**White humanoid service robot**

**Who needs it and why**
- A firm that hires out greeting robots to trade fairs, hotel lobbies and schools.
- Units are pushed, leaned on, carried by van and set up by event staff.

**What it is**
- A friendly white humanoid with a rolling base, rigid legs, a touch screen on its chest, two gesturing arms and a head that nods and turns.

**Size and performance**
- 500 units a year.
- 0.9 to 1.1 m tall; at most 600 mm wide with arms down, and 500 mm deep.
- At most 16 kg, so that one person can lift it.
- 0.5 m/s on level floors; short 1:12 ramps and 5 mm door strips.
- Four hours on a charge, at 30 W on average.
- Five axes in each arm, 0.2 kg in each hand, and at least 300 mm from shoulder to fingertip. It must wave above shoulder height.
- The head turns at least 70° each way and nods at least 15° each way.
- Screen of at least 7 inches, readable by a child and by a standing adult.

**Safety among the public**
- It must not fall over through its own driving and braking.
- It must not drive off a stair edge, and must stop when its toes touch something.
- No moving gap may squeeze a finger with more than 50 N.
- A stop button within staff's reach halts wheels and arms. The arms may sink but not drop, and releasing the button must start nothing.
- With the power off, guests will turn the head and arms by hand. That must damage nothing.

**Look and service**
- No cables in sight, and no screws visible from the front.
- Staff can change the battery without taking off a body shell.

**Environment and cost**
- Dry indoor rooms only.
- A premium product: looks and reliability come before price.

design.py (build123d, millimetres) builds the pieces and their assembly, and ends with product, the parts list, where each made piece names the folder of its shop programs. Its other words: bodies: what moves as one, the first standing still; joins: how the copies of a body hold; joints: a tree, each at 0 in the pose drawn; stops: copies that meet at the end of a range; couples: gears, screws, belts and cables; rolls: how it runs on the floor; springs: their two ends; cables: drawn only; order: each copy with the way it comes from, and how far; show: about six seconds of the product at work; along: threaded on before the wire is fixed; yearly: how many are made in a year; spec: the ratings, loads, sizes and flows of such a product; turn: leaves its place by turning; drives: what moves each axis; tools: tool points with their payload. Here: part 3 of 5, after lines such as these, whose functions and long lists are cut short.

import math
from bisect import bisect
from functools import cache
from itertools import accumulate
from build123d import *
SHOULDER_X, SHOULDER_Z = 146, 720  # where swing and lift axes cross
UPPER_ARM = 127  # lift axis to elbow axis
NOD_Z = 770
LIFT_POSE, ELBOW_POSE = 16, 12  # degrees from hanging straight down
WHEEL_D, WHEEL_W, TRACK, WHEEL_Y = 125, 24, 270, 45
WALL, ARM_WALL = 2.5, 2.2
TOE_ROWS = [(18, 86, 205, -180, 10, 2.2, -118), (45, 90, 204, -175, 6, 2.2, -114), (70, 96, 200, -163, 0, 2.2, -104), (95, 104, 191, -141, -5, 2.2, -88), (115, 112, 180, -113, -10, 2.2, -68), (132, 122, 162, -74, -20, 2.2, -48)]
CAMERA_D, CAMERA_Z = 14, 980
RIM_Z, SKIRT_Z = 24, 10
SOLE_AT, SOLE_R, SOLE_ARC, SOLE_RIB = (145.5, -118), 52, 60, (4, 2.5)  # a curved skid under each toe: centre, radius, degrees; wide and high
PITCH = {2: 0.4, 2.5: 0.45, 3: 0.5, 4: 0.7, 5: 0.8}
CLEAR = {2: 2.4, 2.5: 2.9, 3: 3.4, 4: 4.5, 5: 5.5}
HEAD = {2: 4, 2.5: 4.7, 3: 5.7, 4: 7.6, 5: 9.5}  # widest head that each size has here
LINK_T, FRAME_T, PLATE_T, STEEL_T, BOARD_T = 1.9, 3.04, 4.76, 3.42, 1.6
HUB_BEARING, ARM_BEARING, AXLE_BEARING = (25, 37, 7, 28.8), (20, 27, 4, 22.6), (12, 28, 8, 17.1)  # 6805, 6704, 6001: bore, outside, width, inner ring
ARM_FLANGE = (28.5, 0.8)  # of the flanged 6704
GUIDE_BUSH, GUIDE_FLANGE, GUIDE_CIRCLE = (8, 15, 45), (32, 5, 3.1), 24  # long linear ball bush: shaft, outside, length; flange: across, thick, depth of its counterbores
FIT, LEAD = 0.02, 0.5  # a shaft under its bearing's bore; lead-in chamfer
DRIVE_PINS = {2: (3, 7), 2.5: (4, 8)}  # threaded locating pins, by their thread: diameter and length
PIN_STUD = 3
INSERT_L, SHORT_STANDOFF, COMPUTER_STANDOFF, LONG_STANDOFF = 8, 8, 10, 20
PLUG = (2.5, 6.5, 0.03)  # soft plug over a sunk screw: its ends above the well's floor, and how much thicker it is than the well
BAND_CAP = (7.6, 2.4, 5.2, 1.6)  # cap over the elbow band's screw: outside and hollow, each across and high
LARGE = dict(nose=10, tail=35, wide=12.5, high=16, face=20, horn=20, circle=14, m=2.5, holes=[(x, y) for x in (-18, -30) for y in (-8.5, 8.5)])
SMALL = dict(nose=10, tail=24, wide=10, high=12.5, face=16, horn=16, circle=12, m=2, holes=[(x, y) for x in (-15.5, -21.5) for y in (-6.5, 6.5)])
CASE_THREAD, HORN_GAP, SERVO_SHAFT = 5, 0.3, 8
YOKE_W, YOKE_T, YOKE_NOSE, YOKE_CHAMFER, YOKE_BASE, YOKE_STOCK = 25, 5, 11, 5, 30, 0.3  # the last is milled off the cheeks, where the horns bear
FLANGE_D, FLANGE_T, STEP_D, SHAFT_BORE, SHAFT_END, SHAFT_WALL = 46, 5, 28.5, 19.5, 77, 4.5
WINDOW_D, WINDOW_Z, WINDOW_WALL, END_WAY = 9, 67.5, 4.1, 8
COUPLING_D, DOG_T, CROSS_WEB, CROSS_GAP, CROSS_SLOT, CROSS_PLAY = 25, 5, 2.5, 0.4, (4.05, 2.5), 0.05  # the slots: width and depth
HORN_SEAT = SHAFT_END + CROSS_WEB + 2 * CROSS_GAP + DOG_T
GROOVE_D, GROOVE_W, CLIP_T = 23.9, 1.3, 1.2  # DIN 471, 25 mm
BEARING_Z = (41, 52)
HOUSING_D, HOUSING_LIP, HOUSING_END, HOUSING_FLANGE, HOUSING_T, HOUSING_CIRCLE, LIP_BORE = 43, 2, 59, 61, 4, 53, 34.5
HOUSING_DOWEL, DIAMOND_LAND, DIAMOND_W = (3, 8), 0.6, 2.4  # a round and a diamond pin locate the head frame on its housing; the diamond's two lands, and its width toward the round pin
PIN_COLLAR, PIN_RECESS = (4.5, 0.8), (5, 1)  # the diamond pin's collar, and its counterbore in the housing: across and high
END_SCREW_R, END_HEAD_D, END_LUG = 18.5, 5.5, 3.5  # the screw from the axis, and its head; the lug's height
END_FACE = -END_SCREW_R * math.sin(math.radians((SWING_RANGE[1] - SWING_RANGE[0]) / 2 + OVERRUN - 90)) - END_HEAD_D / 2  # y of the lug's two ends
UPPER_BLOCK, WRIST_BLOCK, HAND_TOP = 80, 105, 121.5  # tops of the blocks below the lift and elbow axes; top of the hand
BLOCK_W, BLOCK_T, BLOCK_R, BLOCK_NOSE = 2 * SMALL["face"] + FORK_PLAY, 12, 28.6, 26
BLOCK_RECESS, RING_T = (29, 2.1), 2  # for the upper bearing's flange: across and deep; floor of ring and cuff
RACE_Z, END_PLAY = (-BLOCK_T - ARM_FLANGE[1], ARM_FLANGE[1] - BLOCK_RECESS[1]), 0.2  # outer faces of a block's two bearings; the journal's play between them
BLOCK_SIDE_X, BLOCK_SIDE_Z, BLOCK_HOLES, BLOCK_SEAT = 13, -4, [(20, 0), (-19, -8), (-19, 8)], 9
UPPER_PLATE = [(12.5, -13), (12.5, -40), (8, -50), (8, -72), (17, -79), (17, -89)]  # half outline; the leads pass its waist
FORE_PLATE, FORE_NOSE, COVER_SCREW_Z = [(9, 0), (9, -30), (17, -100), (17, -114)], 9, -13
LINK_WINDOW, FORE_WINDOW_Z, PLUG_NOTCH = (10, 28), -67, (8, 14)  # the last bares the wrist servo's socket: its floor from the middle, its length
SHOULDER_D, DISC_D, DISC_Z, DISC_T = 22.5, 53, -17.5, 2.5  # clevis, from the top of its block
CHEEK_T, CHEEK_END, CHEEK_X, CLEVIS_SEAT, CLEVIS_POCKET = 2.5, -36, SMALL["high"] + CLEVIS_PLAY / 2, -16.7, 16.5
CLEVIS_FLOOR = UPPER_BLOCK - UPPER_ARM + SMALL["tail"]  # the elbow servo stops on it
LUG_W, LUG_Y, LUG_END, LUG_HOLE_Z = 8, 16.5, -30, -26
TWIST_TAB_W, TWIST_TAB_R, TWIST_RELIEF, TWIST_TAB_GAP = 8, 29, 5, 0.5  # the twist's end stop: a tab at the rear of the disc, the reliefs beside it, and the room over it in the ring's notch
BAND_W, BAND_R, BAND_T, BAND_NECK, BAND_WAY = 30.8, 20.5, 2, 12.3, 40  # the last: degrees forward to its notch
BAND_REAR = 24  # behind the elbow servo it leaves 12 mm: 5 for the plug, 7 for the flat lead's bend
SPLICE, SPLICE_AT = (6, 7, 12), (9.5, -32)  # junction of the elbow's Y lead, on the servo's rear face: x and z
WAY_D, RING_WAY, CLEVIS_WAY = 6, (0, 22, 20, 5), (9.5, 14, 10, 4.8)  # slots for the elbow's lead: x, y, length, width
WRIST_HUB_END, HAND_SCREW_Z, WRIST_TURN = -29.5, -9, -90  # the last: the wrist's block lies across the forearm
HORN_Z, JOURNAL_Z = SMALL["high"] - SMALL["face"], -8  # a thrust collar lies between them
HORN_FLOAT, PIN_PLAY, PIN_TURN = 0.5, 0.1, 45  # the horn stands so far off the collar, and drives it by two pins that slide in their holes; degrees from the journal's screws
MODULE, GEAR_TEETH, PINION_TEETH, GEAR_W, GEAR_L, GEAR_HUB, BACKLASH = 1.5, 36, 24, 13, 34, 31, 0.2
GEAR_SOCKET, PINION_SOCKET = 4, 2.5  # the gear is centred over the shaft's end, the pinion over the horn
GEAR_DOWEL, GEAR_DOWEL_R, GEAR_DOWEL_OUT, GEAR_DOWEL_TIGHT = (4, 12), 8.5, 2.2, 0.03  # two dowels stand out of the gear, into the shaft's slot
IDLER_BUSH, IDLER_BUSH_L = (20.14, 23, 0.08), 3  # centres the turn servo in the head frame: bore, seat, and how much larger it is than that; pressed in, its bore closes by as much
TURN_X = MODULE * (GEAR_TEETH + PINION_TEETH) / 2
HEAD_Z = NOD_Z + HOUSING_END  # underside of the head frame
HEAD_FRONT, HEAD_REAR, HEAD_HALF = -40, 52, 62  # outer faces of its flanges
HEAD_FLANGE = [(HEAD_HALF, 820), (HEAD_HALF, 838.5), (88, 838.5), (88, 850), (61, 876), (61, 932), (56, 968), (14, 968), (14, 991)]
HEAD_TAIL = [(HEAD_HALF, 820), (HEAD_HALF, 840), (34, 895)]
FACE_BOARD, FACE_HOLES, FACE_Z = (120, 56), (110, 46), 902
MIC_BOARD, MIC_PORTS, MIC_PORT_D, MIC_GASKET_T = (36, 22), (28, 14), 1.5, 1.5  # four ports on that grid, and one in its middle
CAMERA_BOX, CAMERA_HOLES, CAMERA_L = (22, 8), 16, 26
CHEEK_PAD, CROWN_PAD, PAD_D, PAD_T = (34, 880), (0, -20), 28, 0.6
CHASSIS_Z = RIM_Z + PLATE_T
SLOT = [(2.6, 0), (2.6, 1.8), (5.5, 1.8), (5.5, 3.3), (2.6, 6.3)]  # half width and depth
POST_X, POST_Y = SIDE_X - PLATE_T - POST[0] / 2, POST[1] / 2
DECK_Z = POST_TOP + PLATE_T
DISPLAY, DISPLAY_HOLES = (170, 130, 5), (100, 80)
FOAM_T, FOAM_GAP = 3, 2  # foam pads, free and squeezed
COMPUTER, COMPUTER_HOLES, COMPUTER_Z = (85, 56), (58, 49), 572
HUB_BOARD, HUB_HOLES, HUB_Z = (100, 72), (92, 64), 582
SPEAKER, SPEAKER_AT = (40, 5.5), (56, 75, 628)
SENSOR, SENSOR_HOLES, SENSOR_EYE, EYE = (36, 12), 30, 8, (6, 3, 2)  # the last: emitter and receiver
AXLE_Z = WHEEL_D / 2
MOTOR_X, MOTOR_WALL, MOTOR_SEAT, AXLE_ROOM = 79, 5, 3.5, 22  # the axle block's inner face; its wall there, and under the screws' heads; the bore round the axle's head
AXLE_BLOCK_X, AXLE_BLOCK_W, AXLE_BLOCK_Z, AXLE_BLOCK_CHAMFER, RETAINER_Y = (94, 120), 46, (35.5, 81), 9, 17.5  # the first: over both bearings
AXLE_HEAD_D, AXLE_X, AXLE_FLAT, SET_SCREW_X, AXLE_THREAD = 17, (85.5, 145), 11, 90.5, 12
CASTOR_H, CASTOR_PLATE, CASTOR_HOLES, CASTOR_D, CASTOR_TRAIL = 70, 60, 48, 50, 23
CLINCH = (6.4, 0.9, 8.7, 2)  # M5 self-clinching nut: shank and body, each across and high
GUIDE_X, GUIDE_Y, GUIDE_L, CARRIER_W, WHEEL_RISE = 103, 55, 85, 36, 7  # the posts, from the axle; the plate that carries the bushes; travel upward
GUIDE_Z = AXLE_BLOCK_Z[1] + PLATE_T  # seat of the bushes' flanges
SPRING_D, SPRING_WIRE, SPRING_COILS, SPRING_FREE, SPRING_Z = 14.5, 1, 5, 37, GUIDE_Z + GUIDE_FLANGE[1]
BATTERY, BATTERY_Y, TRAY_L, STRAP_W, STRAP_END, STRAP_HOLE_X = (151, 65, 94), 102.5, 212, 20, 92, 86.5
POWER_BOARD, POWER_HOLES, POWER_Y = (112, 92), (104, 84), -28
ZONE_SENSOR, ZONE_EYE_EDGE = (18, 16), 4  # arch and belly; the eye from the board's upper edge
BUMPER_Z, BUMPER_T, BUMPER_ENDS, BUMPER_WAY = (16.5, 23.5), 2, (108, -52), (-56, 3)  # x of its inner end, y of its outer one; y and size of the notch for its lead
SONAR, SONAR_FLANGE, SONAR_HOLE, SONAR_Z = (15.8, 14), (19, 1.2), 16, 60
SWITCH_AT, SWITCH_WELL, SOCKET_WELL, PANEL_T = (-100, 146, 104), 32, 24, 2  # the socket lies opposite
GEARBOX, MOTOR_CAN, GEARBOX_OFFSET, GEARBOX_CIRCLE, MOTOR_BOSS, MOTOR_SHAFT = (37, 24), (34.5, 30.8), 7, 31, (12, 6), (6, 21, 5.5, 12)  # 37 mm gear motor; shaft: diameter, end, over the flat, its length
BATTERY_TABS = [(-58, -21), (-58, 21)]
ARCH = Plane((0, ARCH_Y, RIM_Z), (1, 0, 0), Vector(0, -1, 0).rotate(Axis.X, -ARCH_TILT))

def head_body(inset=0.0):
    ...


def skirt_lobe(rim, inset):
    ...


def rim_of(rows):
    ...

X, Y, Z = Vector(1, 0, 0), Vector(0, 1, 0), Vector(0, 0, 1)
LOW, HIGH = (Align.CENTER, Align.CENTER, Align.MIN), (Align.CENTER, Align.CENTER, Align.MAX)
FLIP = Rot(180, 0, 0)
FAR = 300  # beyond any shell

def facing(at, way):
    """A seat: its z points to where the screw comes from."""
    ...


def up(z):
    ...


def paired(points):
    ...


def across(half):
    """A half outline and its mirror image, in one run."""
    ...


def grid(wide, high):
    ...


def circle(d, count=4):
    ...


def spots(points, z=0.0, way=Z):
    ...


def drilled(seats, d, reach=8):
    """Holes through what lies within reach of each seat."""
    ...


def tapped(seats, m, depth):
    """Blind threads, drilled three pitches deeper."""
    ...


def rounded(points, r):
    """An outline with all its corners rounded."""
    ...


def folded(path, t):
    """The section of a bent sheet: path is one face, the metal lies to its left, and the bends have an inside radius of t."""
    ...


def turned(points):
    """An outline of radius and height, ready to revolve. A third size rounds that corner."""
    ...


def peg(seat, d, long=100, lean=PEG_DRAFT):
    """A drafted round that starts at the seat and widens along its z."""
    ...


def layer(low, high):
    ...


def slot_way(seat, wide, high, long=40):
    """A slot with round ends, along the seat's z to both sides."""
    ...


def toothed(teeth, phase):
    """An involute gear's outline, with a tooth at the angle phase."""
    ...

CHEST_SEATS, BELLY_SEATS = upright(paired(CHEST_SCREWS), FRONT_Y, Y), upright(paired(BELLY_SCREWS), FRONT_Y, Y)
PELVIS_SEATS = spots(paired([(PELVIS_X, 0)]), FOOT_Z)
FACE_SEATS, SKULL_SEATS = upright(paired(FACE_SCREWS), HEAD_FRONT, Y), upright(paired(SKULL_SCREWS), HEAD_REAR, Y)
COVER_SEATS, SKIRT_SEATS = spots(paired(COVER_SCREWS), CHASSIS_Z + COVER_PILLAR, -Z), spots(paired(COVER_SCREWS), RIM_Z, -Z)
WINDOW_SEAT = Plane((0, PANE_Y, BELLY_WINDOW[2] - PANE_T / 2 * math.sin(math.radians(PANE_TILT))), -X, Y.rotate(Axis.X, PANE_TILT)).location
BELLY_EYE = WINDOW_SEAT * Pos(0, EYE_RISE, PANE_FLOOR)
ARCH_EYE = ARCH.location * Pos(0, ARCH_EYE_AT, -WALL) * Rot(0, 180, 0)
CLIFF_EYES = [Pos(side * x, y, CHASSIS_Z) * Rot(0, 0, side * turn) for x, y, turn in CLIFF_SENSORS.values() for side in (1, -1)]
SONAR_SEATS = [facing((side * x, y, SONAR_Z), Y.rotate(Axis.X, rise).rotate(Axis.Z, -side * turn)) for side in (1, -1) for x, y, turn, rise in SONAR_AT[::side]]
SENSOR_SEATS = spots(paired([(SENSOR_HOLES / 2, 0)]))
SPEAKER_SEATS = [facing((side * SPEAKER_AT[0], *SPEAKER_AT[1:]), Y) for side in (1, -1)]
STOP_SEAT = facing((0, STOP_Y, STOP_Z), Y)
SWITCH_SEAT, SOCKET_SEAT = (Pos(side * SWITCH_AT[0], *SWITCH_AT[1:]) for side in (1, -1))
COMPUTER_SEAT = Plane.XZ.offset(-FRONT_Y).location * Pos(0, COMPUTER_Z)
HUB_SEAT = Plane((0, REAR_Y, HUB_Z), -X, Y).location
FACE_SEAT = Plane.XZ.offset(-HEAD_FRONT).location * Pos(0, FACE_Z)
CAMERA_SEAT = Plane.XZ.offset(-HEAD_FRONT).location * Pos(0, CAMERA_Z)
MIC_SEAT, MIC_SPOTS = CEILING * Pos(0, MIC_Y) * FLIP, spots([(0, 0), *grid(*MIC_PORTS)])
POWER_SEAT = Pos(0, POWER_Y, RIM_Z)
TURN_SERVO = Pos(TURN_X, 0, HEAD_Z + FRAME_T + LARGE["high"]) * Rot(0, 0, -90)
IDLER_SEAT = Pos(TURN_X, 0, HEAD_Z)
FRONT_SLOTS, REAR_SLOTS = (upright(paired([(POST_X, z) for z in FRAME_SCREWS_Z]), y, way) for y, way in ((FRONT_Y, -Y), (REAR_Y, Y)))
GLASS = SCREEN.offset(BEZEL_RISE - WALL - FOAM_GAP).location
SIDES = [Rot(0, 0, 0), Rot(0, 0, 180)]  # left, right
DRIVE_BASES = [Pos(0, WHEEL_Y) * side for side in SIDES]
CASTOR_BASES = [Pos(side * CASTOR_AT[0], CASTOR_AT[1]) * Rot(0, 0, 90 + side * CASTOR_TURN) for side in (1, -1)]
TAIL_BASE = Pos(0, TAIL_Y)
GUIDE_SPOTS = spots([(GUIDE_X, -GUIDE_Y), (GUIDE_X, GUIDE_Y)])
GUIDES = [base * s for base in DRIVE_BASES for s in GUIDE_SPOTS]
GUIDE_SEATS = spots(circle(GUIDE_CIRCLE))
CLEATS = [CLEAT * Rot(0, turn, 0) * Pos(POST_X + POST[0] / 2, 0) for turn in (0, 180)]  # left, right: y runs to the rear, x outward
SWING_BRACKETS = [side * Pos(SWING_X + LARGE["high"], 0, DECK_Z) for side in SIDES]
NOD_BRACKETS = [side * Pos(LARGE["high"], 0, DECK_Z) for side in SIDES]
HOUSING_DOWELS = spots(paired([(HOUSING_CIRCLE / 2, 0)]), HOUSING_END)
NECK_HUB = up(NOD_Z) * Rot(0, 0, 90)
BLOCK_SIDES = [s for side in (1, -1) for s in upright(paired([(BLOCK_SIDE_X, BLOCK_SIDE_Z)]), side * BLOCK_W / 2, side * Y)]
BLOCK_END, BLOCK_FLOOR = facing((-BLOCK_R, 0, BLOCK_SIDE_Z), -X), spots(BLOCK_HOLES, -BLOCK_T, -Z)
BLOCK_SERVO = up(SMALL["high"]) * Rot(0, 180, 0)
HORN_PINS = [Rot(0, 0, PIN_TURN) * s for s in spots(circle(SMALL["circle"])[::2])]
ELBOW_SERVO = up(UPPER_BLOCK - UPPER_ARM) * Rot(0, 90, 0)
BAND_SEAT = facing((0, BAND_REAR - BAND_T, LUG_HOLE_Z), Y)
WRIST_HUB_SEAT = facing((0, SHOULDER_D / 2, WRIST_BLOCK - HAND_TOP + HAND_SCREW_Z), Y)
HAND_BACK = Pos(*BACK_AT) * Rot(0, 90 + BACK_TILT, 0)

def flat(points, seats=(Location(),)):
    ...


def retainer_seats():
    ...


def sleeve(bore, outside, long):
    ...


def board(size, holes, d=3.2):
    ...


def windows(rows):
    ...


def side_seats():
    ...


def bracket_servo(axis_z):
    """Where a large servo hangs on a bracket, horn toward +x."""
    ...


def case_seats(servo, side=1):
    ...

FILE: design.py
def make_bearing_housing():
    start, seat, r, flange = BEARING_Z[0] - HOUSING_LIP - END_LUG, HUB_BEARING[1] / 2, HOUSING_D / 2, HOUSING_END - HOUSING_T
    with BuildPart() as housing:
        revolve(turned([(LIP_BORE / 2, start), (r - LEAD, start), (r, start + LEAD), (r, flange), (HOUSING_FLANGE / 2, flange), (HOUSING_FLANGE / 2, HOUSING_END),
                        (seat + LEAD, HOUSING_END), (seat, HOUSING_END - LEAD), (seat, BEARING_Z[0]), (LIP_BORE / 2, BEARING_Z[0])]))  # H7 for two 6805 bearings
        with Locations((0, END_FACE, start)):  # leaves the lug
            Box(HOUSING_FLANGE, HOUSING_FLANGE, END_LUG, align=(Align.CENTER, Align.MIN, Align.MIN), mode=Mode.SUBTRACT)
        drilled(spots(circle(HOUSING_CIRCLE), HOUSING_END), CLEAR[3])
        drilled(HOUSING_DOWELS, HOUSING_DOWEL[0] - FIT)
        drilled(HOUSING_DOWELS[1:], *PIN_RECESS)
    return housing.part


def make_hub_spacer():
    return sleeve(HUB_BEARING[0] + 0.2, STEP_D, BEARING_Z[1] - BEARING_Z[0] - HUB_BEARING[2])


def make_housing_spacer():
    return sleeve(LIP_BORE - 1, HUB_BEARING[1] - 0.2, BEARING_Z[1] - BEARING_Z[0] - HUB_BEARING[2])


# ================================================================ Arms
def block_servo_seats():
    return [BLOCK_SERVO * s * up(BLOCK_SEAT) for s in case_seats(SMALL)]


def make_arm_block():
    with BuildPart() as block:
        with BuildSketch():
            Circle(BLOCK_R)
            with Locations((BLOCK_NOSE, 0)):
                Rectangle(2 * BLOCK_R, BLOCK_W, align=(Align.MAX, Align.CENTER), mode=Mode.INTERSECT)
        extrude(amount=-BLOCK_T)
        Hole(ARM_BEARING[1] / 2)  # H7 for two flanged 6704 bearings, one from each side
        Hole(BLOCK_RECESS[0] / 2, BLOCK_RECESS[1])
        chamfer(block.edges().filter_by(GeomType.CIRCLE).filter_by(lambda e: e.is_closed and e.center().Z in (0, -BLOCK_T)), 0.3)
        with Locations(*block_servo_seats()):
            Cylinder(2.2, BLOCK_T, align=LOW, mode=Mode.SUBTRACT)
        drilled(block_servo_seats(), CLEAR[2], BLOCK_T)
        tapped(BLOCK_SIDES, 2.5, 5)
        tapped(BLOCK_FLOOR, 2.5, 5)
        tapped([BLOCK_END], 3, 7)
    return block.part


def make_arm_spacer():
    return sleeve(ARM_BEARING[0] + 0.2, SHOULDER_D, RACE_Z[1] - RACE_Z[0] - 2 * ARM_BEARING[2])


def make_upper_arm_plate():
    with BuildPart() as plate:
        with BuildSketch():
            add(rounded(across(UPPER_PLATE), 2))
        extrude(amount=LINK_T)
        drilled(spots([(y, x) for x, y in LARGE["holes"]] + paired([(BLOCK_SIDE_X, BLOCK_SIDE_Z - UPPER_BLOCK)])), CLEAR[2.5])
    return plate.part


def make_forearm_plate():
    with BuildPart() as plate:
        with BuildSketch() as outline:
            Polygon(*across(FORE_PLATE), align=None)
            fillet(outline.vertices().group_by(Axis.Y)[0], 2)
            Circle(FORE_NOSE)
            with Locations((0, FORE_WINDOW_Z)):
                SlotOverall(*LINK_WINDOW[::-1], rotation=90, mode=Mode.SUBTRACT)
            with Locations((-PLUG_NOTCH[0], SMALL["high"] - WRIST_BLOCK)):
                RectangleRounded(PLUG_NOTCH[1], PLUG_NOTCH[1], 2, align=(Align.MAX, Align.CENTER), mode=Mode.SUBTRACT)
        extrude(amount=LINK_T)
        drilled(spots(circle(SMALL["circle"])), CLEAR[2])
        drilled(spots([(0, COVER_SCREW_Z)]), 2)
        drilled(spots(paired([(BLOCK_SIDE_X, BLOCK_SIDE_Z - WRIST_BLOCK)])), CLEAR[2.5])
    return plate.part


def collar_outline():
    r, flange = (ARM_BEARING[0] - FIT) / 2, RACE_Z[1] + END_PLAY
    return [(r - LEAD, JOURNAL_Z), (r, JOURNAL_Z + LEAD), (r, flange), (SHOULDER_D / 2, flange), (SHOULDER_D / 2, -HORN_GAP)]


def collar_pocket():
    r = SMALL["horn"] / 2 + FIT
    return [(r + LEAD, -HORN_GAP), (r, -HORN_GAP - LEAD), (r, HORN_Z - HORN_FLOAT)]


def make_thrust_collar():
    """The journal's upper half, screwed to its lower one. It centres the servo by its horn, and its flange leads a pull on the hand through the upper bearing into the block."""
    with BuildPart() as collar:
        revolve(turned([(0, JOURNAL_Z), *collar_outline(), *collar_pocket(), (0, HORN_Z - HORN_FLOAT)]))
        drilled(spots(circle(SMALL["circle"])), 2, -JOURNAL_Z)
        drilled(HORN_PINS, DRIVE_PINS[2][0] + PIN_PLAY, -JOURNAL_Z)
    return collar.part


def pin_holes(turn=0):
    """The horn's pins reach through the collar into the journal, and stop 1 mm short of these holes' floors."""
    return [Rot(0, 0, turn) * up(JOURNAL_Z) * s for s in HORN_PINS], DRIVE_PINS[2][0] + PIN_PLAY, JOURNAL_Z - HORN_Z + DRIVE_PINS[2][1] + 1


def journal(end):
    """Through the block's lower bearing, then a shoulder to end."""
    r = (ARM_BEARING[0] - FIT) / 2
    return [(0, JOURNAL_Z), (r - LEAD, JOURNAL_Z), (r, JOURNAL_Z - LEAD), (r, RACE_Z[0]), (SHOULDER_D / 2, RACE_Z[0]), (SHOULDER_D / 2, end)]


def clevis_seats():
    return spots(circle(SMALL["circle"]), CLEVIS_SEAT, -Z)


def tab_relief():
    """The middle of a relief beside the twist's tab, on the disc's rim."""
    x = (TWIST_TAB_W + TWIST_RELIEF) / 2
    return x, math.sqrt((DISC_D / 2) ** 2 - x * x)


def elbow_seats():
    """The servo's holes nearest its horn, whose screws the elbow's covers hide."""
    return [s for side in (1, -1) for s in case_seats(SMALL, side)[:2]]


def make_elbow_clevis():
    under = DISC_Z - DISC_T
    with BuildPart() as clevis:
        revolve(turned([*journal(DISC_Z), (0, DISC_Z)]))
        with BuildSketch(Plane.XY.offset(under)):
            Rectangle(TWIST_TAB_W, DISC_D, align=(Align.CENTER, Align.MIN))
            Circle(TWIST_TAB_R, mode=Mode.INTERSECT)
            Circle(DISC_D / 2)
            with Locations(*paired([tab_relief()])), Locations((0, TWIST_RELIEF / 2)):
                SlotCenterToCenter(TWIST_RELIEF, TWIST_RELIEF, rotation=90, mode=Mode.SUBTRACT)
        extrude(amount=DISC_T)
        with BuildSketch(Plane.XZ):
            Polygon(*across([(CHEEK_X + CHEEK_T, under), (CHEEK_X + CHEEK_T, CHEEK_END), (CHEEK_X + LEAD, CHEEK_END), (CHEEK_X, CHEEK_END + LEAD), (CHEEK_X, CLEVIS_FLOOR)]), align=None)
        extrude(amount=SMALL["wide"], both=True)
        with BuildSketch(Plane.XY.offset(under)) as floor:
            Rectangle(2 * CHEEK_X, 2 * SMALL["wide"])
            Rectangle(LUG_W, BAND_REAR - BAND_T, align=(Align.CENTER, Align.MIN))
            fillet(floor.vertices().group_by(Axis.Y)[1].sort_by(Axis.X)[1:3], CLEVIS_WAY[3] / 2)
        extrude(amount=CLEVIS_FLOOR - under)
        with Locations(up(CLEVIS_SEAT)):
            Cylinder(CLEVIS_POCKET / 2, CLEVIS_SEAT - CLEVIS_FLOOR, align=HIGH, mode=Mode.SUBTRACT)
        with BuildSketch(Plane.XY.offset(under)):
            with Locations((0, LUG_Y)):
                Rectangle(LUG_W, BAND_REAR - BAND_T - LUG_Y, align=(Align.CENTER, Align.MIN))
        extrude(amount=LUG_END - under)
        drilled(clevis_seats(), CLEAR[2], 14)
        drilled(*pin_holes())
        drilled([ELBOW_SERVO * s for s in elbow_seats()], CLEAR[2], 2 * CHEEK_T)
        drilled([BAND_SEAT], 2.5, 6)
        add([slot_way(s, *CLEVIS_WAY[2:], DISC_T) for s in spots(paired([CLEVIS_WAY[:2]]), DISC_Z - DISC_T / 2)], mode=Mode.SUBTRACT)  # one for each arm
    return clevis.part


def make_wrist_hub():
    with BuildPart() as hub:
        revolve(turned([*journal(WRIST_HUB_END + LEAD), (SHOULDER_D / 2 - LEAD, WRIST_HUB_END), (0, WRIST_HUB_END)]))
        drilled(spots(circle(SMALL["circle"])), CLEAR[2], -WRIST_HUB_END)
        drilled(*pin_holes(WRIST_TURN))
        tapped([WRIST_HUB_SEAT], 3, 9)
    return hub.part


# ================================================================ Head
def make_head_frame():
    with BuildPart() as frame:
        with BuildSketch(Plane.YZ):
            add(folded([(HEAD_FRONT, HEAD_FLANGE[-1][1]), (HEAD_FRONT, HEAD_Z), (HEAD_REAR, HEAD_Z), (HEAD_REAR, HEAD_TAIL[-1][1])], FRAME_T))
        extrude(amount=SHOULDER_X, both=True)
        halves = []
        for edge, way in ((HEAD_FLANGE, -Y), (HEAD_TAIL, Y)):
            halves.append(Solid.extrude(Plane.XZ * rounded(across(edge), 3).face(), way * FAR))
        add(halves[0].fuse(halves[1]), mode=Mode.INTERSECT)
        extrude(windows([(0, FACE_Z, 80, 76)]).moved(Pos(0, HEAD_FRONT + 2 * FRAME_T)), 4 * FRAME_T, -Y, mode=Mode.SUBTRACT)
        drilled([up(HEAD_Z)], LIP_BORE)
        drilled([IDLER_SEAT], IDLER_BUSH[1])  # reamed in one jig with the dowels' holes, which sets the gears' centres
        drilled([NECK_HUB * s for s in HOUSING_DOWELS], HOUSING_DOWEL[0] + FIT)
        drilled([TURN_SERVO * s for s in case_seats(LARGE, -1)], CLEAR[2.5])
        drilled(FACE_SEATS, CLEAR[3])
        drilled(flat(paired([(CAMERA_HOLES / 2, 0)]), [CAMERA_SEAT]), CLEAR[2])
        drilled([CAMERA_SEAT], END_WAY)
        drilled([*spots(circle(HOUSING_CIRCLE), HEAD_Z), *SKULL_SEATS, *flat(grid(*FACE_HOLES), [FACE_SEAT])], 3, 4)
    return frame.part


def make_idler_bush():
    bore, seat, tight = IDLER_BUSH
    with BuildPart() as bush:
        add(sleeve(bore, seat + tight, IDLER_BUSH_L))
        chamfer(bush.edges().filter_by(GeomType.CIRCLE).group_by(Axis.Z)[-1], 0.3)
    return bush.part


def socket(d, deep):
    """The outline of a centring recess under z = 0, from its mouth to its floor."""
    return [(d / 2 + LEAD, -deep), (d / 2, LEAD - deep), (d / 2, 0)]


def gear_dowels():
    return spots([(0, GEAR_DOWEL_R), (0, -GEAR_DOWEL_R)], 0, -Z)


def make_neck_gear():
    with BuildPart() as gear:
        extrude(up(GEAR_L - GEAR_W) * toothed(GEAR_TEETH, 180 / GEAR_TEETH), GEAR_W, Z)
        revolve(turned([*socket(HUB_BEARING[0] + FIT, GEAR_SOCKET), (0, 0), (0, GEAR_L), (GEAR_HUB / 2, GEAR_L), (GEAR_HUB / 2, -GEAR_SOCKET)]))
        Hole(END_WAY / 2)
        tapped(spots(circle(LARGE["circle"]), 0, -Z), 2.5, 8)
        with Locations(*gear_dowels()):
            Cylinder((GEAR_DOWEL[0] - GEAR_DOWEL_TIGHT) / 2, GEAR_DOWEL[1] - GEAR_DOWEL_OUT, align=HIGH, mode=Mode.SUBTRACT)
    return gear.part


def make_pinion():
    """Two of the horn's holes take its screws, the other two the pins that drive it."""
    holes = spots(circle(LARGE["circle"]))
    with BuildPart() as pinion:
        extrude(up(-PINION_SOCKET) * toothed(PINION_TEETH, 0), GEAR_W + PINION_SOCKET, Z)
        revolve(turned([*socket(LARGE["horn"] + 2 * FIT, PINION_SOCKET), (0, 0), (0, -PINION_SOCKET)]), mode=Mode.SUBTRACT)
        Hole(WAY_D / 2)
        drilled(holes[::2], CLEAR[2.5], GEAR_W)
        drilled(holes[1::2], DRIVE_PINS[2.5][0] + FIT, GEAR_W)
    return pinion.part


# ================================================================ Bought parts
def servo_case(servo):
    with BuildPart() as case:
        with Locations((servo["nose"], 0)):
            Box(servo["nose"] + servo["tail"], 2 * servo["wide"], 2 * servo["high"], align=(Align.MAX, Align.CENTER, Align.CENTER))
        chamfer(case.edges().filter_by(Axis.Z), servo["wide"] / 6)
        Hole(SERVO_SHAFT / 2 + 0.05)
        with Locations(*case_seats(servo), *case_seats(servo, -1)):
            Cylinder(servo["m"] / 2, CASE_THREAD, align=HIGH, mode=Mode.SUBTRACT)
        with Locations(*((-servo["tail"] / 2, side * servo["wide"]) for side in (1, -1))):
            Box(5, 6, 10, mode=Mode.SUBTRACT)  # keyed bus sockets, in and out
    return case.part


def servo_output(servo):
    with BuildPart() as output:
        Cylinder(SERVO_SHAFT / 2, 2 * servo["face"])
        with Locations(up(servo["face"]), FLIP * up(servo["face"])):  # horn and idler
            Cylinder(servo["horn"] / 2, servo["face"] - servo["high"] - HORN_GAP, align=HIGH)
        ends = output.edges().group_by(Axis.Z)
        chamfer(ends[0] + ends[-1], 0.3)
        drilled(spots(circle(servo["circle"])), servo["m"], servo["face"])
    return output.part


def make_gear_motor():
    end, r = -GEARBOX[1] - MOTOR_CAN[1], GEARBOX[0] / 2
    with BuildPart() as motor:
        with Locations((0, -GEARBOX_OFFSET)):
            Cylinder(r, 3, align=HIGH)
            Cylinder(r - 0.3, GEARBOX[1], align=HIGH)
            with Locations(up(1 - GEARBOX[1])):
                Cylinder(r, 1, align=HIGH)
            Cylinder(MOTOR_CAN[0] / 2, -end, align=HIGH)
            with PolarLocations(GEARBOX_CIRCLE / 2, 6, 30):
                Cylinder(1.5, 6, mode=Mode.SUBTRACT)
        fillet(motor.edges().filter_by(GeomType.CIRCLE).group_by(Axis.Z)[0], 2)
        Cylinder(MOTOR_BOSS[0] / 2, MOTOR_BOSS[1], align=LOW)
        Cylinder(MOTOR_SHAFT[0] / 2 + 0.03, 2 * MOTOR_BOSS[1], mode=Mode.SUBTRACT)
        with Locations((0, -GEARBOX_OFFSET, end)):
            Cylinder(5, 2.5, align=HIGH)
            with Locations((-11, 0), (11, 0)):
                Box(0.5, 3, 6, align=HIGH)  # terminals
            with Locations(up(-2.5)):
                Cylinder(MOTOR_CAN[0] / 2 - 1, BOARD_T, align=HIGH)  # encoder
                Cylinder(7, 10.5, align=HIGH)
                with Locations((0, -11)):
                    Box(15, 6, 7, align=HIGH)  # plug for six wires
    return motor.part


def make_gear_motor_shaft():
    d, end, over, long = MOTOR_SHAFT
    with BuildPart() as shaft:
        with Locations(up(end)):
            Cylinder(d / 2, end + MOTOR_BOSS[1] - 0.1, align=HIGH)
        chamfer(shaft.edges().group_by(Axis.Z)[-1], LEAD)
        with Locations((0, over - d / 2, end)):
            Box(d, d, long, align=(Align.CENTER, Align.MIN, Align.MAX), mode=Mode.SUBTRACT)
    return shaft.part


def make_wheel():
    r, (inner, outer), start, end = WHEEL_D / 2, (TRACK / 2 - WHEEL_W / 2, TRACK / 2 + WHEEL_W / 2), AXLE_BLOCK_X[1], AXLE_X[1] + 1
    with BuildPart() as wheel:
        revolve(turned([(0, start), (8.5, start), (8.5, inner + 1), (13, inner + 1), (13, TRACK / 2), (r - 14, TRACK / 2), (r - 14, inner), (r, inner), (r, outer), (r - 14, outer),
                        (r - 14, TRACK / 2 + 4), (13, TRACK / 2 + 4), (13, end), (0, end)]))
        fillet(wheel.edges().filter_by(GeomType.CIRCLE).group_by(SortBy.RADIUS)[-1], 7)
        with Locations(up(start)):
            Cylinder(AXLE_BEARING[0] / 2, 2, align=LOW, mode=Mode.SUBTRACT)
        with BuildSketch(Plane.XY.offset(start)):  # D bore
            Circle(AXLE_BEARING[0] / 2)
            split(bisect_by=Plane.YZ.offset(AXLE_BEARING[0] / 2 - AXLE_FLAT - FIT))
        extrude(amount=end - start, mode=Mode.SUBTRACT)
        with PolarLocations(r / 2, 5):
            Hole(10)
    return wheel.part


def make_castor_plate():
    with BuildPart() as plate:
        with BuildSketch():
            RectangleRounded(CASTOR_PLATE, CASTOR_PLATE, 5)
        extrude(amount=-2)
        drilled(spots(grid(CASTOR_HOLES, CASTOR_HOLES)), 6.2)
        revolve(turned([(0, -2), (14.4, -2), (18.4, -5.9), (4, -5.9), (4, -12.1), (5.8, -12.1), (3.6, -14), (0, -14)]))  # ball race and king pin
    return plate.part


def make_castor_fork():
    axle = Pos(-CASTOR_TRAIL, 0, CASTOR_D / 2 - CASTOR_H)
    with BuildPart() as fork:
        with BuildSketch(Plane.YZ):
            with Locations((0, -10 - CASTOR_H)):
                RectangleRounded(29, 2 * CASTOR_H, 5)
                RectangleRounded(25, 2 * CASTOR_H - 4, 3, mode=Mode.SUBTRACT)
        extrude(amount=CASTOR_D, both=True)
        with BuildSketch(Plane.XZ):
            Polygon((20, -10), (-20, -10), (-31, -44), (-29, -51), (-19, -52), (20, -18), align=None)
        extrude(amount=CASTOR_D, both=True, mode=Mode.INTERSECT)
        with Locations(up(-10)):
            Cone(20, 18.4, 4, align=LOW)
        drilled([up(-10)], 8.2, 5)
        with Locations(axle * Rot(90, 0, 0)):
            Cylinder(3, 36)
    return fork.part


def make_castor_wheel():
    with BuildPart() as wheel:
        with Locations(Pos(-CASTOR_TRAIL, 0, CASTOR_D / 2 - CASTOR_H) * Rot(90, 0, 0)):
            Cylinder(CASTOR_D / 2, 20)
            fillet(wheel.edges().filter_by(GeomType.CIRCLE), 3.2)
            Cylinder(7.4, 24.6)
            Hole(3.1)
    return wheel.part


def make_guide_bush():
    (shaft, outside, long), (flange, thick, sunk_) = GUIDE_BUSH, GUIDE_FLANGE
    with BuildPart() as bush:
        with Locations(up(thick)):
            Cylinder(outside / 2, long, align=HIGH)
        chamfer(bush.edges().group_by(Axis.Z)[0], 0.3)
        Cylinder(flange / 2, thick, align=LOW)
        Hole(shaft / 2 + FIT)
        with Locations(*(s * up(thick) for s in GUIDE_SEATS)):
            CounterBoreHole(1.75, 3, sunk_, thick)
    return bush.part


def guide_ends():
    return [FLIP, up(GUIDE_L)]


def make_guide_post():
    with BuildPart() as post:
        Cylinder(GUIDE_BUSH[0] / 2, GUIDE_L, align=LOW)
        chamfer(post.edges().filter_by(GeomType.CIRCLE), 0.3)
        tapped(guide_ends(), 5, 10)
    return post.part


def make_clinch_nut():
    shank, deep, body, high = CLINCH
    with BuildPart() as nut:
        Cylinder(body / 2, high, align=LOW)
        Cylinder(shank / 2, deep, align=HIGH)
        Hole(2.5)
    return nut.part


def make_battery():
    with BuildPart() as battery:
        with BuildSketch():
            RectangleRounded(*BATTERY[:2], 3)
        extrude(amount=BATTERY[2])
        with Locations(*((x, y, BATTERY[2]) for x, y in BATTERY_TABS)):
            Box(6.3, 0.8, 7, align=LOW)
    return battery.part


def bearing_ring(bearing, outer):
    bore, outside, wide, inner = bearing
    with BuildPart() as ring:
        add(sleeve(inner + 0.1, outside, wide) if outer else sleeve(bore, inner, wide))
        chamfer(ring.edges().filter_by(GeomType.CIRCLE).group_by(SortBy.RADIUS)[-1 if outer else 0], 0.2)
    return ring.part


def make_flanged_ring():
    with BuildPart() as ring:
        add(bearing_ring(ARM_BEARING, True))
        add(sleeve(ARM_BEARING[3] + 0.1, *ARM_FLANGE))
    return ring.part


def make_circlip():
    with BuildPart() as clip:
        with BuildSketch():
            with Locations((-0.6, 0)):
                Circle(GROOVE_D / 2 + 2.4)
            with Locations((13.9, 3), (13.9, -3)):
                Circle(2.2)
                Circle(1, mode=Mode.SUBTRACT)
            Circle(GROOVE_D / 2, mode=Mode.SUBTRACT)
            Rectangle(GROOVE_D, 1.2, align=(Align.MIN, Align.CENTER), mode=Mode.SUBTRACT)
        extrude(amount=CLIP_T)
    return clip.part


def make_slot_nut():
    with BuildPart() as nut:
        with BuildSketch(Plane.YZ.offset(-4)):
            Polygon(*across([(2.4, 0.8), (2.4, 0), (4, 0), (4, -2.4), (2.7, -3.7)]), align=None)
        extrude(amount=11.5, dir=X)
        with Locations((5.9, 0, -3.5)):
            Sphere(1)  # sprung ball
        Hole(2)
    return nut.part


def standoff(m, flats, long, deep=6):
    relief = 1.5 * PITCH[m]
    with BuildPart() as spacer:
        Cylinder(0.59 * flats, long, align=LOW)
        chamfer(spacer.edges().filter_by(GeomType.CIRCLE), 0.08 * flats)
        with BuildSketch():
            RegularPolygon(flats / 2, 6, major_radius=False, rotation=30)
        extrude(amount=long, mode=Mode.INTERSECT)
        with Locations(up(long)):
            Hole(m / 2, deep)
        Cylinder(m / 2 - 0.65 * PITCH[m], relief, align=HIGH)
        with Locations(up(-relief)):
            Cylinder(m / 2, 6 - relief, align=HIGH)
        chamfer(spacer.edges().group_by(Axis.Z)[0], 0.6 * PITCH[m])
    return spacer.part


def cable_bush(hole, wall):
    """Split, so that it goes round a cable and springs into its hole."""
    bore, r, long = hole / 2 - 0.7, hole / 2 - 0.05, wall + 1.5
    with BuildPart() as bush:
        revolve(turned([(bore, -long), (r - 0.2, -long), (r + 0.4, -wall - 0.3), (r + 0.4, -wall - 0.05), (r, -wall - 0.05), (r, 0), (r + 0.8, 0), (r + 0.8, 0.8), (bore + 0.4, 0.8), (bore, 0.4)]))
        Box(hole, 2.4, 3 * long, align=(Align.MIN, Align.CENTER, Align.CENTER), mode=Mode.SUBTRACT)
    return bush.part


def screw_plug(m):
    """Closes the well over a screw's head."""
    low, high, tight = PLUG
    with BuildPart() as plug_:
        add(peg(HERE, HEAD[m] + 1 + tight) & layer(low, high))
    return plug_.part


def make_band_cap():
    d, high, hollow, deep = BAND_CAP
    with BuildPart() as cap:
        revolve(turned([(hollow / 2, 0), (d / 2, 0), (d / 2, deep / 2), (hollow / 2, high), (0, high), (0, deep), (hollow / 2, deep)]))
    return cap.part


def make_insert(m):
    with BuildPart() as insert:
        Cylinder((m + 1) / 2, INSERT_L, align=HIGH)
        Hole(m / 2)
    return insert.part


def make_display():
    with BuildPart() as display:
        with BuildSketch():
            RectangleRounded(*DISPLAY[:2], 3)
        extrude(amount=-DISPLAY[2])
        with Locations(*spots(grid(*DISPLAY_HOLES), -DISPLAY[2], -Z)):
            Hole(1.5, 3.5)
        with Locations(up(-DISPLAY[2])):
            Box(70, 30, 6, align=HIGH)  # driver, with its video and USB sockets
    return display.part


def make_computer():
    with BuildPart() as computer:
        add(board(COMPUTER, COMPUTER_HOLES, 2.7))
        with Locations((-6, 0, BOARD_T)):
            Box(30, 30, 4, align=LOW)  # heat sink
            with GridLocations(4, 0, 8, 1):
                Box(1.6, 30, 12, align=LOW)
        with Locations(*((COMPUTER[0] / 2 - 4, y, BOARD_T) for y in (-18, 0, 18))):
            Box(9, 14, 14, align=LOW)  # USB and network sockets
    return computer.part


def make_range_sensor():
    with BuildPart() as sensor:
        Box(*SENSOR, BOARD_T, align=LOW)
        Box(*EYE, align=HIGH)
        with Locations(up(BOARD_T)):
            Box(9, 5, 4, align=LOW)  # socket
        drilled(SENSOR_SEATS, CLEAR[2])
    return sensor.part


def make_zone_sensor():
    """Its eye stands in a hole of the shell, parallel to the arch's trim or the belly's pane and 0.5 behind it at most."""
    with BuildPart() as sensor:
        Box(*EYE, align=HIGH)
        with Locations((0, ZONE_EYE_EDGE - ZONE_SENSOR[1] / 2)):
            Box(*ZONE_SENSOR, BOARD_T, align=LOW)
            with Locations(up(BOARD_T)):
                Box(9, 5, 4, align=LOW)  # socket
    return sensor.part


def make_sonar():
    (d, long), (flange, thick) = SONAR, SONAR_FLANGE
    with BuildPart() as sonar:
        revolve(turned([(0, -long), (d / 2 - LEAD, -long), (d / 2, LEAD - long), (d / 2, 0), (flange / 2, 0), (flange / 2 - thick, thick), (0, thick)]))
    return sonar.part


@cache
def make_left_bumper():
    """As it lies on the skirt's toe."""
    x0, x1, y0, y1, n, mid = toe = rim_of(TOE_ROWS)
    inner, outer = BUMPER_ENDS
    with BuildPart() as strip:
        add(skirt_lobe((x0 - BUMPER_T, x1 + BUMPER_T, y0 - BUMPER_T, y1 + BUMPER_T, n, mid), 0) & layer(*BUMPER_Z))
        add(skirt_lobe(toe, -0.05), mode=Mode.SUBTRACT)
        with BuildSketch():
            Polygon((inner, -FAR), (FAR, -FAR), (FAR, outer), (SOLE_AT[0], outer), (inner, mid), align=None)
        extrude(amount=RIM_Z, mode=Mode.INTERSECT)
    return strip.part


def make_splice():
    with BuildPart() as splice:
        Box(*SPLICE, align=(Align.CENTER, Align.MIN, Align.CENTER))
        fillet(splice.edges().filter_by(Axis.Z), 1)
    return splice.part


def dowel(d, long):
    with BuildPart() as pin:
        Cylinder(d / 2, long, align=LOW)
        chamfer(pin.edges().filter_by(GeomType.CIRCLE), d / 10)
    return pin.part


def diamond_pin():
    """Its shank is pressed in up to the collar, which the head frame shuts in. Its head bears only across the line to the round pin, which lies along x, and lets their distance stray by 0.1 mm each way."""
    d, long = HOUSING_DOWEL
    corner = (DIAMOND_LAND / 2, math.sqrt((d - FIT) ** 2 - DIAMOND_LAND**2) / 2)
    shank = HOUSING_T - PIN_RECESS[1]
    with BuildPart() as pin:
        add(dowel(d, long))
        add(up(shank) * sleeve(d - FIT, 2 * d, long), mode=Mode.SUBTRACT)
        with BuildSketch(Plane.XY.offset(shank)):
            with PolarLocations(0, 2):
                Polygon((DIAMOND_W / 2, 0), (corner[0], -corner[1]), (d, -d), (d, d), corner, align=None)
        extrude(amount=long, dir=Z, mode=Mode.SUBTRACT)
        with Locations(up(shank)):
            Cylinder(PIN_COLLAR[0] / 2, PIN_COLLAR[1], align=LOW)
    return pin.part

def drive_pin(m):
    d, long = DRIVE_PINS[m]
    with BuildPart() as pin:
        revolve(turned([(0, -PIN_STUD), (0.38 * m, -PIN_STUD), (m / 2, 0.12 * m - PIN_STUD), (m / 2, 0), (d / 2, 0), (d / 2, long - 0.3), (d / 2 - 0.3, long), (0, long)]))
        with BuildSketch(Plane.XY.offset(long)):
            RegularPolygon(d / 4, 6, major_radius=False)
        extrude(amount=-m, mode=Mode.SUBTRACT)
    return pin.part


def make_camera():
    wide, deep = CAMERA_BOX
    with BuildPart() as camera:
        Box(wide, wide, deep, align=LOW)
        Cylinder(CAMERA_D / 2 - 0.2, CAMERA_L, align=LOW)  # M12 lens
        with Locations(up(CAMERA_L)):
            Cone(3, 5.5, 1, align=HIGH, mode=Mode.SUBTRACT)
        with Locations(*spots(paired([(CAMERA_HOLES / 2, 0)]), 0, -Z)):
            Hole(1, CASE_THREAD)
    return camera.part


def make_microphones():
    with BuildPart() as array:
        Box(*MIC_BOARD, BOARD_T, align=LOW)
        drilled(MIC_SPOTS, 1)  # the microphones listen through the board
        with Locations(*(s * up(BOARD_T) for s in MIC_SPOTS)):
            Box(4, 3, 1.2, align=LOW)
        with Locations((0, MIC_PORTS[1] / 2, BOARD_T)):
            Box(9, 5, 4, align=LOW)  # socket
    return array.part


def touch_pad(seat, body=head_body):
    with BuildPart() as pad:
        add(body(WALL + 0.05) & Solid.make_cylinder(PAD_D / 2, FAR, Plane(seat)))
        add(body(WALL + PAD_T), mode=Mode.SUBTRACT)
    return pad.part


def make_speaker():
    d, high = SPEAKER
    with BuildPart() as speaker:
        revolve(turned([(0, -high), (8.5, -high), (8.5, -3.5), (16.7, -3.5), (17.1, -1.2), (d / 2, -1.2), (d / 2, 0), (d / 2 - 2.6, 0), (6, -2.2), (0, -0.8)]))
        with Locations((0, -12, -3.5)):
            Box(6.5, 7, 0.8, align=HIGH)  # solder pads
    return speaker.part


def make_stop_body():
    with BuildPart() as body:
        revolve(turned([(6.7, 5), (9, 5), (10, 4), (10, 0), (8, 0), (8, -9.5), (0, -9.5), (0, 0), (6.7, 0)]))
    return body.part


def make_stop_head():
    with BuildPart() as head:
        revolve(turned([(0, 4.2), (6.55, 4.2), (6.55, 13), (15, 13), (15, 27), (0, 27)]))
        fillet(head.edges().filter_by(GeomType.CIRCLE).group_by(Axis.Z)[-1], 7)
    return head.part


def make_stop_contacts():
    with BuildPart() as contacts:
        with Locations(up(-9.5)):
            Box(20, 20, 6, align=HIGH)
            Box(17.3, 17.8, 18.5, align=HIGH)
        with Locations(*spots(grid(8.8, 13.3), -28)):
            Box(2.8, 0.5, 6, align=HIGH)  # solder tabs
    return contacts.part


def make_rocker_body():
    with BuildPart() as body:
        revolve(turned([(0, -17), (11.35, -17), (11.35, 0), (13, 0), (13, 1.2), (12, 2.2), (0, 2.2)]))
        with BuildSketch(Plane.XZ):  # sprung wings
            Polygon(*across([(11.3, -PANEL_T), (12.2, -2.9), (11.1, -16)]), align=None)
        extrude(amount=2.5, both=True)
        Sphere(9.8, mode=Mode.SUBTRACT)
        with Locations((0, -3.5, -17), (0, 3.5, -17)):
            Box(6.3, 0.8, 8, align=HIGH)
    return body.part


def make_rocker():
    r, tip = 9.6, 10
    with BuildPart() as rocker:
        with Locations(Rot(tip, 0, 0)):
            Sphere(r)
            with Locations(up(-r / 2)):
                Box(2 * r, 2 * r, r, align=HIGH, mode=Mode.SUBTRACT)
            for side, align in ((1, Align.MIN), (-1, Align.MAX)):
                with Locations(up(2) * Rot(side * tip, 0, 0)):
                    Box(3 * r, 3 * r, 2 * r, align=(Align.CENTER, align, Align.MIN), mode=Mode.SUBTRACT)
    return rocker.part


def make_socket_body():
    with BuildPart() as body:
        Cylinder(6, 14, align=HIGH)
        Box(12, 11, 28, mode=Mode.INTERSECT)
        Cylinder(6.9, 2, align=LOW)
        chamfer(body.edges().group_by(Axis.Z)[-1], LEAD)
        with Locations(up(2)):
            Hole(3.15, 10)
    return body.part


def make_socket_contacts():
    with BuildPart() as metal:
        with Locations(up(-8)):
            Cylinder(1.225, 9, align=LOW)
        fillet(metal.edges().group_by(Axis.Z)[-1], 0.7)
        with Locations(*((0, y, -14) for y in (-4, 0, 4))):
            Box(2.2, 0.4, 4.5, align=HIGH)  # solder tags
            with Locations(up(-2.9) * Rot(90, 0, 0)):
                Cylinder(0.62, 2, mode=Mode.SUBTRACT)
    return metal.part


def make_socket_nut():
    with BuildPart() as hexagon:
        with BuildSketch(Plane.XY.offset(-PANEL_T)):
            RegularPolygon(7, 6, major_radius=False, rotation=30)
            Circle(6.02, mode=Mode.SUBTRACT)
        extrude(amount=-4.3)
    return hexagon.part


def make_stop_nut():
    with BuildPart() as ring:
        with Locations(up(-PANEL_T)):
            Cylinder(10, 4, align=HIGH)
            with PolarLocations(10, 12):
                Hole(1)
            Hole(8)
    return ring.part


# Head diameter and height, and key, of each screw
SCREW_HEADS = {"ISO4762": {2: (3.8, 2, 1.5), 2.5: (4.5, 2.5, 2), 3: (5.5, 3, 2.5), 4: (7, 4, 3), 5: (8.5, 5, 4)},
               "ISO7380": {2.5: (4.7, 1.4, 1.5), 3: (5.7, 1.65, 2), 4: (7.6, 2.2, 2.5), 5: (9.5, 2.75, 3)},
               "ISO7045": {2: (4, 1.6, 1.5)}, "TAPPING": {2.9: (5.5, 2.4, 2)}, "ISO10642": {2.5: (5.6, -1.55, 1.5), 3: (6.72, -1.86, 2)}, "ISO4026": {4: (4, 0, 2)}}


@cache
def screw(name):
    kind, size = name.split()
    m, long = map(float, size.lstrip("M").split("x"))
    d, high, key = SCREW_HEADS[kind][m]
    r, top = m / 2, max(high, 0)
    tip = [(0, -long), (0.1 * m, -long), (r, 0.8 * m - long)] if kind == "TAPPING" else [(0, -long), (0.38 * m, -long), (r, 0.12 * m - long)]
    head = {"ISO4762": [(r, 0), (d / 2, 0), (d / 2, 0.9 * high), (0.46 * d, high)], "ISO10642": [(r, high), (d / 2, 0)], "ISO4026": [(r, 0)]}
    dome_ = [(r, 0), (d / 2, 0), (d / 2, 0.2 * high), (0.43 * d, 0.6 * high), (0.28 * d, high)]
    with BuildPart() as fastener:
        revolve(turned([*tip, *head.get(kind, dome_), (0, top)]))
        with BuildSketch(Plane.XY.offset(top)):
            RegularPolygon(key / 2, 6, major_radius=False)
        extrude(amount=-0.4 * m, mode=Mode.SUBTRACT)
    return fastener.part


# ================================================================ Places
HERE = Location()
HANDS = ("left", "right")
SHOULDERS = [side * Pos(SHOULDER_X, 0, SHOULDER_Z) for side in SIDES]
HUBS = [*(s * Rot(0, -90, 0) for s in SHOULDERS), NECK_HUB]
ARMS = [s * Rot(0, -LIFT_POSE, 0) for s in SHOULDERS]
TWISTS = [arm * side * up(-UPPER_BLOCK) for arm, side in zip(ARMS, SIDES)]  # both face forward
FORES = [t * up(UPPER_BLOCK - UPPER_ARM) * Rot(-ELBOW_POSE, 0, 0) for t in TWISTS]
BLOCKS = [*(arm * up(-UPPER_BLOCK) for arm in ARMS), *(f * up(-WRIST_BLOCK) * Rot(0, 0, WRIST_TURN) for f in FORES)]
AXLES = [base * up(AXLE_Z) * Rot(0, 90, 0) for base in DRIVE_BASES]
MOTORS = [axle * up(MOTOR_X) * Rot(0, 0, 90) for axle in AXLES]
CASTORS = [*(base * up(CASTOR_H) for base in CASTOR_BASES), TAIL_BASE * up(CASTOR_H)]
TRAILS = [Pos(c.position) * Rot(0, 0, -90) for c in CASTORS]  # the wheels trail to the rear
LIFT_SERVO = Plane((0, 0, 0), Z, Y).location
SWING_SERVOS = [bracket * bracket_servo(SHOULDER_Z) for bracket in SWING_BRACKETS]
NOD_SERVO = NOD_BRACKETS[0] * bracket_servo(NOD_Z)
PINION_SEAT = Pos(TURN_X, 0, TURN_SERVO.position.Z + LARGE["face"]) * Rot(0, 0, 180)
SIDE_PLATES = [hub * up(HOUSING_END) for hub in HUBS[:2]]
SIDE_SLOTS = [plate * s for plate in SIDE_PLATES for s in side_seats()]
BATTERY_SEAT = Pos(0, BATTERY_Y, RIM_Z)
POWER_AT, HUB_AT, FACE_AT, MIC_AT, COMPUTER_AT = POWER_SEAT * up(SHORT_STANDOFF), HUB_SEAT * up(SHORT_STANDOFF), FACE_SEAT * up(LONG_STANDOFF), MIC_SEAT * up(MIC_GASKET_T), COMPUTER_SEAT * up(COMPUTER_STANDOFF)
POWER_POSTS, HUB_POSTS, FACE_POSTS = flat(grid(*POWER_HOLES), [POWER_SEAT]), flat(grid(*HUB_HOLES), [HUB_SEAT]), flat(grid(*FACE_HOLES), [FACE_SEAT])
COMPUTER_POSTS = flat(grid(*COMPUTER_HOLES), [COMPUTER_SEAT])
CAP_FRAMES = [Pos(s.position) for s in SHOULDERS]
CASTOR_TOPS, CASTOR_BOLTS = spots(grid(CASTOR_HOLES, CASTOR_HOLES)), spots(grid(CASTOR_HOLES, CASTOR_HOLES), -2, -Z)
PAD_SEATS = [facing((0, *CHEEK_PAD), X), facing((0, *CHEEK_PAD), -X), facing((*CROWN_PAD, FACE_Z), Z)]

# The bodies that the frames above belong to
WHEEL, SHOULDER, UPPER, ELBOW, FOREARM, HAND = ([f"{hand} {part}" for hand in HANDS] for part in ("wheel", "shoulder", "upper arm", "elbow", "forearm", "hand"))
CASTOR_NAMES, DRIVE = ("left castor", "right castor", "tail castor"), [f"{hand} drive" for hand in HANDS]
SHAFTS, HOUSINGS, LINKS, JOURNALS = [*SHOULDER, "neck"], ["base", "base", "head"], UPPER + FOREARM, ELBOW + HAND


def on(bodies, frames, seats=(HERE,), lift=0.0):
    """Body and place of a copy at each seat of each frame, lifted off the seat by what it clamps."""
    bodies = [bodies] * len(frames) if isinstance(bodies, str) else bodies
    return [(body, frame * seat * up(lift)) for body, frame in zip(bodies, frames) for seat in seats]


def fixed(seats=(HERE,), lift=0.0, body="base"):
    return on(body, [HERE], seats, lift)


def both(seats_of, servo):
    return seats_of(servo) + seats_of(servo, -1)


def under(seats):
    """The same places on the underside of the chassis."""
    return [up(RIM_Z) * s * FLIP for s in seats]


def cap_screws(seat):
    x, y, z = seat.position
    return [(body, frame * facing((side * x, y + ARM_WALL, z), Y)) for body, frame, side in zip(SHOULDER, CAP_FRAMES, (1, -1))]


def slot_nuts(seats, t):
    return fixed([Plane((s * up(-t - SLOT[1][1])).position, Z, Plane(s).z_dir).location for s in seats])


AXLE_RACES = [up(AXLE_BLOCK_X[0]), up(AXLE_BLOCK_X[1] - AXLE_BEARING[2])]
ARM_RACES = [up(RACE_Z[0]), up(RACE_Z[1]) * FLIP]
DOG_SEAT = up(HORN_SEAT) * FLIP
ARM_PLATES = [side * Plane((0, -BLOCK_W / 2, 0), X, -Y).location for side in SIDES]
FORE_PLATES = [Plane((x, 0, 0), Y, X).location for x in (BLOCK_W / 2, -BLOCK_W / 2 - LINK_T)]
PLACES = {
    "Chassis": fixed(), "Post": fixed([Pos(x, y, CHASSIS_Z) for x, y in paired([(POST_X, 0)])]),
    "Gear motor": on(DRIVE, MOTORS), "Gear motor shaft": on(WHEEL, MOTORS),
    "Axle block": on(DRIVE, DRIVE_BASES), "Drive carrier": on(DRIVE, DRIVE_BASES, lift=AXLE_BLOCK_Z[1]), "Axle bearing outer ring": on(DRIVE, AXLES, AXLE_RACES), "Axle bearing inner ring": on(WHEEL, AXLES, AXLE_RACES),
    "Axle spacer": on(WHEEL, AXLES, lift=AXLE_BLOCK_X[0] + AXLE_BEARING[2]), "Axle": on(WHEEL, AXLES), "Wheel": on(WHEEL, AXLES),
    "Retainer washer": on(DRIVE, DRIVE_BASES, retainer_seats()), "Wheel washer": on(WHEEL, AXLES, lift=AXLE_X[1] + 1),
    "Castor bracket": fixed(CASTOR_BASES), "Tail bracket": fixed([TAIL_BASE]), "Castor plate": fixed(CASTORS),
    "Castor fork": on([f"{n} fork" for n in CASTOR_NAMES], TRAILS), "Castor wheel": on([f"{n} wheel" for n in CASTOR_NAMES], TRAILS),
    "Clinch nut": on("base", CASTORS, CASTOR_TOPS, STEEL_T), "Guide post": fixed(GUIDES, CHASSIS_Z), "Guide bush": on(DRIVE, DRIVE_BASES, GUIDE_SPOTS, GUIDE_Z),
    "Drive spring": fixed(GUIDES, SPRING_Z), "Spring cup": fixed(GUIDES, CHASSIS_Z + GUIDE_L),
    "Battery tray": fixed([BATTERY_SEAT]), "Battery": fixed([BATTERY_SEAT]), "Battery strap": fixed([BATTERY_SEAT]), "Battery pad": fixed([BATTERY_SEAT], BATTERY[2] + FOAM_GAP - FOAM_T),
    "Power tray": fixed([POWER_SEAT]), "Power board": fixed([POWER_AT]), "Power standoff": fixed(POWER_POSTS), "Step sensor": fixed(CLIFF_EYES), "Arch sensor": fixed([ARCH_EYE]),
    "Base cover": fixed(), "Heel cover": fixed(), "Cover insert": fixed(COVER_SEATS), "Cover pillar": fixed(COVER_SEATS), "Arch trim": fixed([ARCH.location]), "Skirt": fixed(),
    "Left bumper": fixed(), "Right bumper": fixed(), "Sonar": fixed(SONAR_SEATS),
    "Main switch body": fixed([SWITCH_SEAT]), "Main switch rocker": fixed([SWITCH_SEAT], body="rocker"), "Charging socket": fixed([SOCKET_SEAT]), "Socket contacts": fixed([SOCKET_SEAT]), "Socket nut": fixed([SOCKET_SEAT]),
    "Knee cleat": fixed(CLEATS), "Left shin": fixed(), "Right shin": fixed(), "Left thigh": fixed(), "Right thigh": fixed(), "Pelvis": fixed(), "Shell insert": fixed(PELVIS_SEATS + CHEST_SEATS + BELLY_SEATS),
    "Slot nut": slot_nuts(FRONT_SLOTS + REAR_SLOTS, FRAME_T) + slot_nuts(SIDE_SLOTS, PLATE_T), "Front frame": fixed(), "Rear frame": fixed(), "Side plate": fixed(SIDE_PLATES), "Deck": fixed([up(DECK_Z)]),
    "Computer": fixed([COMPUTER_AT]), "Computer standoff": fixed(COMPUTER_POSTS), "Hub board": fixed([HUB_AT]), "Hub standoff": fixed(HUB_POSTS),
    "Display": fixed([GLASS]), "Display gasket": fixed([GLASS]), "Upper display bracket": fixed(), "Lower display bracket": fixed(),
    "Chest": fixed(), "Belly": fixed(), "Belly window": fixed([WINDOW_SEAT]), "Belly sensor": fixed([BELLY_EYE]), "Back": fixed(), "Speaker": fixed(SPEAKER_SEATS),
    "Stop button body": fixed([STOP_SEAT]), "Stop button head": fixed([STOP_SEAT], body="stop button"), "Stop button nut": fixed([STOP_SEAT]), "Stop button contacts": fixed([STOP_SEAT]),
    "Swing bracket": fixed(SWING_BRACKETS), "Swing servo": fixed(SWING_SERVOS), "Swing servo output": on(SHOULDER, SWING_SERVOS),
    "Swing dog": on(SHOULDER, HUBS[:2], [DOG_SEAT]), "Swing cross": on(SHOULDER, HUBS[:2], lift=SHAFT_END + CROSS_GAP + CROSS_WEB / 2),
    "Nod bracket": fixed(NOD_BRACKETS), "Nod servo": fixed([NOD_SERVO]), "Nod servo output": fixed([NOD_SERVO], body="neck"),
    "Bearing housing": on(HOUSINGS, HUBS), "Hub bearing outer ring": on(HOUSINGS, HUBS, [up(z) for z in BEARING_Z]), "Hub bearing inner ring": on(SHAFTS, HUBS, [up(z) for z in BEARING_Z]),
    "Hub spacer": on(SHAFTS, HUBS, lift=BEARING_Z[0] + HUB_BEARING[2]), "Housing spacer": on(HOUSINGS, HUBS, lift=BEARING_Z[0] + HUB_BEARING[2]),
    "Hollow shaft": on(SHAFTS, HUBS), "Circlip": on(SHAFTS, HUBS, lift=HOUSING_END), "Yoke": on(SHAFTS, HUBS),
    "Yoke bush": on(SHAFTS, HUBS, lift=YOKE_BASE),
    "Shaft bush": on(SHOULDER, [Pos(hub.position) * facing((-side * WINDOW_Z, (FIT - HUB_BEARING[0]) / 2, 0), -Y) for hub, side in zip(HUBS, (1, -1))]),
    "Root ring": on(SHOULDER, HUBS[:2]), "Left front cap": on(SHOULDER[:1], CAP_FRAMES), "Left rear cap": on(SHOULDER[:1], CAP_FRAMES),
    "Right front cap": on(SHOULDER[1:], CAP_FRAMES[1:]), "Right rear cap": on(SHOULDER[1:], CAP_FRAMES[1:]),
    "Lift servo": on(UPPER, ARMS, [LIFT_SERVO]), "Lift servo output": on(SHOULDER, SHOULDERS, [LIFT_SERVO]), "Upper arm plate": on(UPPER, ARMS, ARM_PLATES), "Upper arm sleeve": on(UPPER, ARMS),
    "Arm block": on(LINKS, BLOCKS), "Arm bearing outer ring": on(LINKS, BLOCKS, ARM_RACES), "Arm bearing inner ring": on(JOURNALS, BLOCKS, ARM_RACES), "Arm spacer": on(JOURNALS, BLOCKS, lift=RACE_Z[0] + ARM_BEARING[2]),
    "Block servo": on(LINKS, BLOCKS, [BLOCK_SERVO]), "Block servo output": on(JOURNALS, BLOCKS, [Rot(0, 0, PIN_TURN) * BLOCK_SERVO]), "Thrust collar": on(JOURNALS, BLOCKS), "Elbow ring": on(UPPER, TWISTS),
    "Horn pin": on(JOURNALS, BLOCKS, [up(HORN_Z) * s * FLIP for s in HORN_PINS]),
    "Elbow splice": on(ELBOW, [t * Pos(-side * SPLICE_AT[0], SMALL["wide"], SPLICE_AT[1]) for t, side in zip(TWISTS, (1, -1))]),
    "Elbow clevis": on(ELBOW, TWISTS), "Elbow servo": on(ELBOW, TWISTS, [ELBOW_SERVO]), "Elbow servo output": on(FOREARM, FORES, [Rot(0, 90, 0)]), "Elbow band": on(ELBOW, TWISTS, lift=UPPER_BLOCK - UPPER_ARM),
    "Forearm plate": on(FOREARM, FORES, FORE_PLATES), "Elbow cover": on(FOREARM, FORES, SIDES), "Forearm front": on(FOREARM, FORES), "Forearm rear": on(FOREARM, FORES), "Cuff": on(FOREARM, FORES, lift=-WRIST_BLOCK),
    "Wrist hub": on(HAND, FORES, lift=-WRIST_BLOCK), "Left hand": on(HAND[:1], FORES, lift=-HAND_TOP), "Right hand": on(HAND[1:], FORES[1:], lift=-HAND_TOP),
    "Hand back": on(HAND, [f * up(-HAND_TOP) * side for f, side in zip(FORES, SIDES)], [HAND_BACK]),
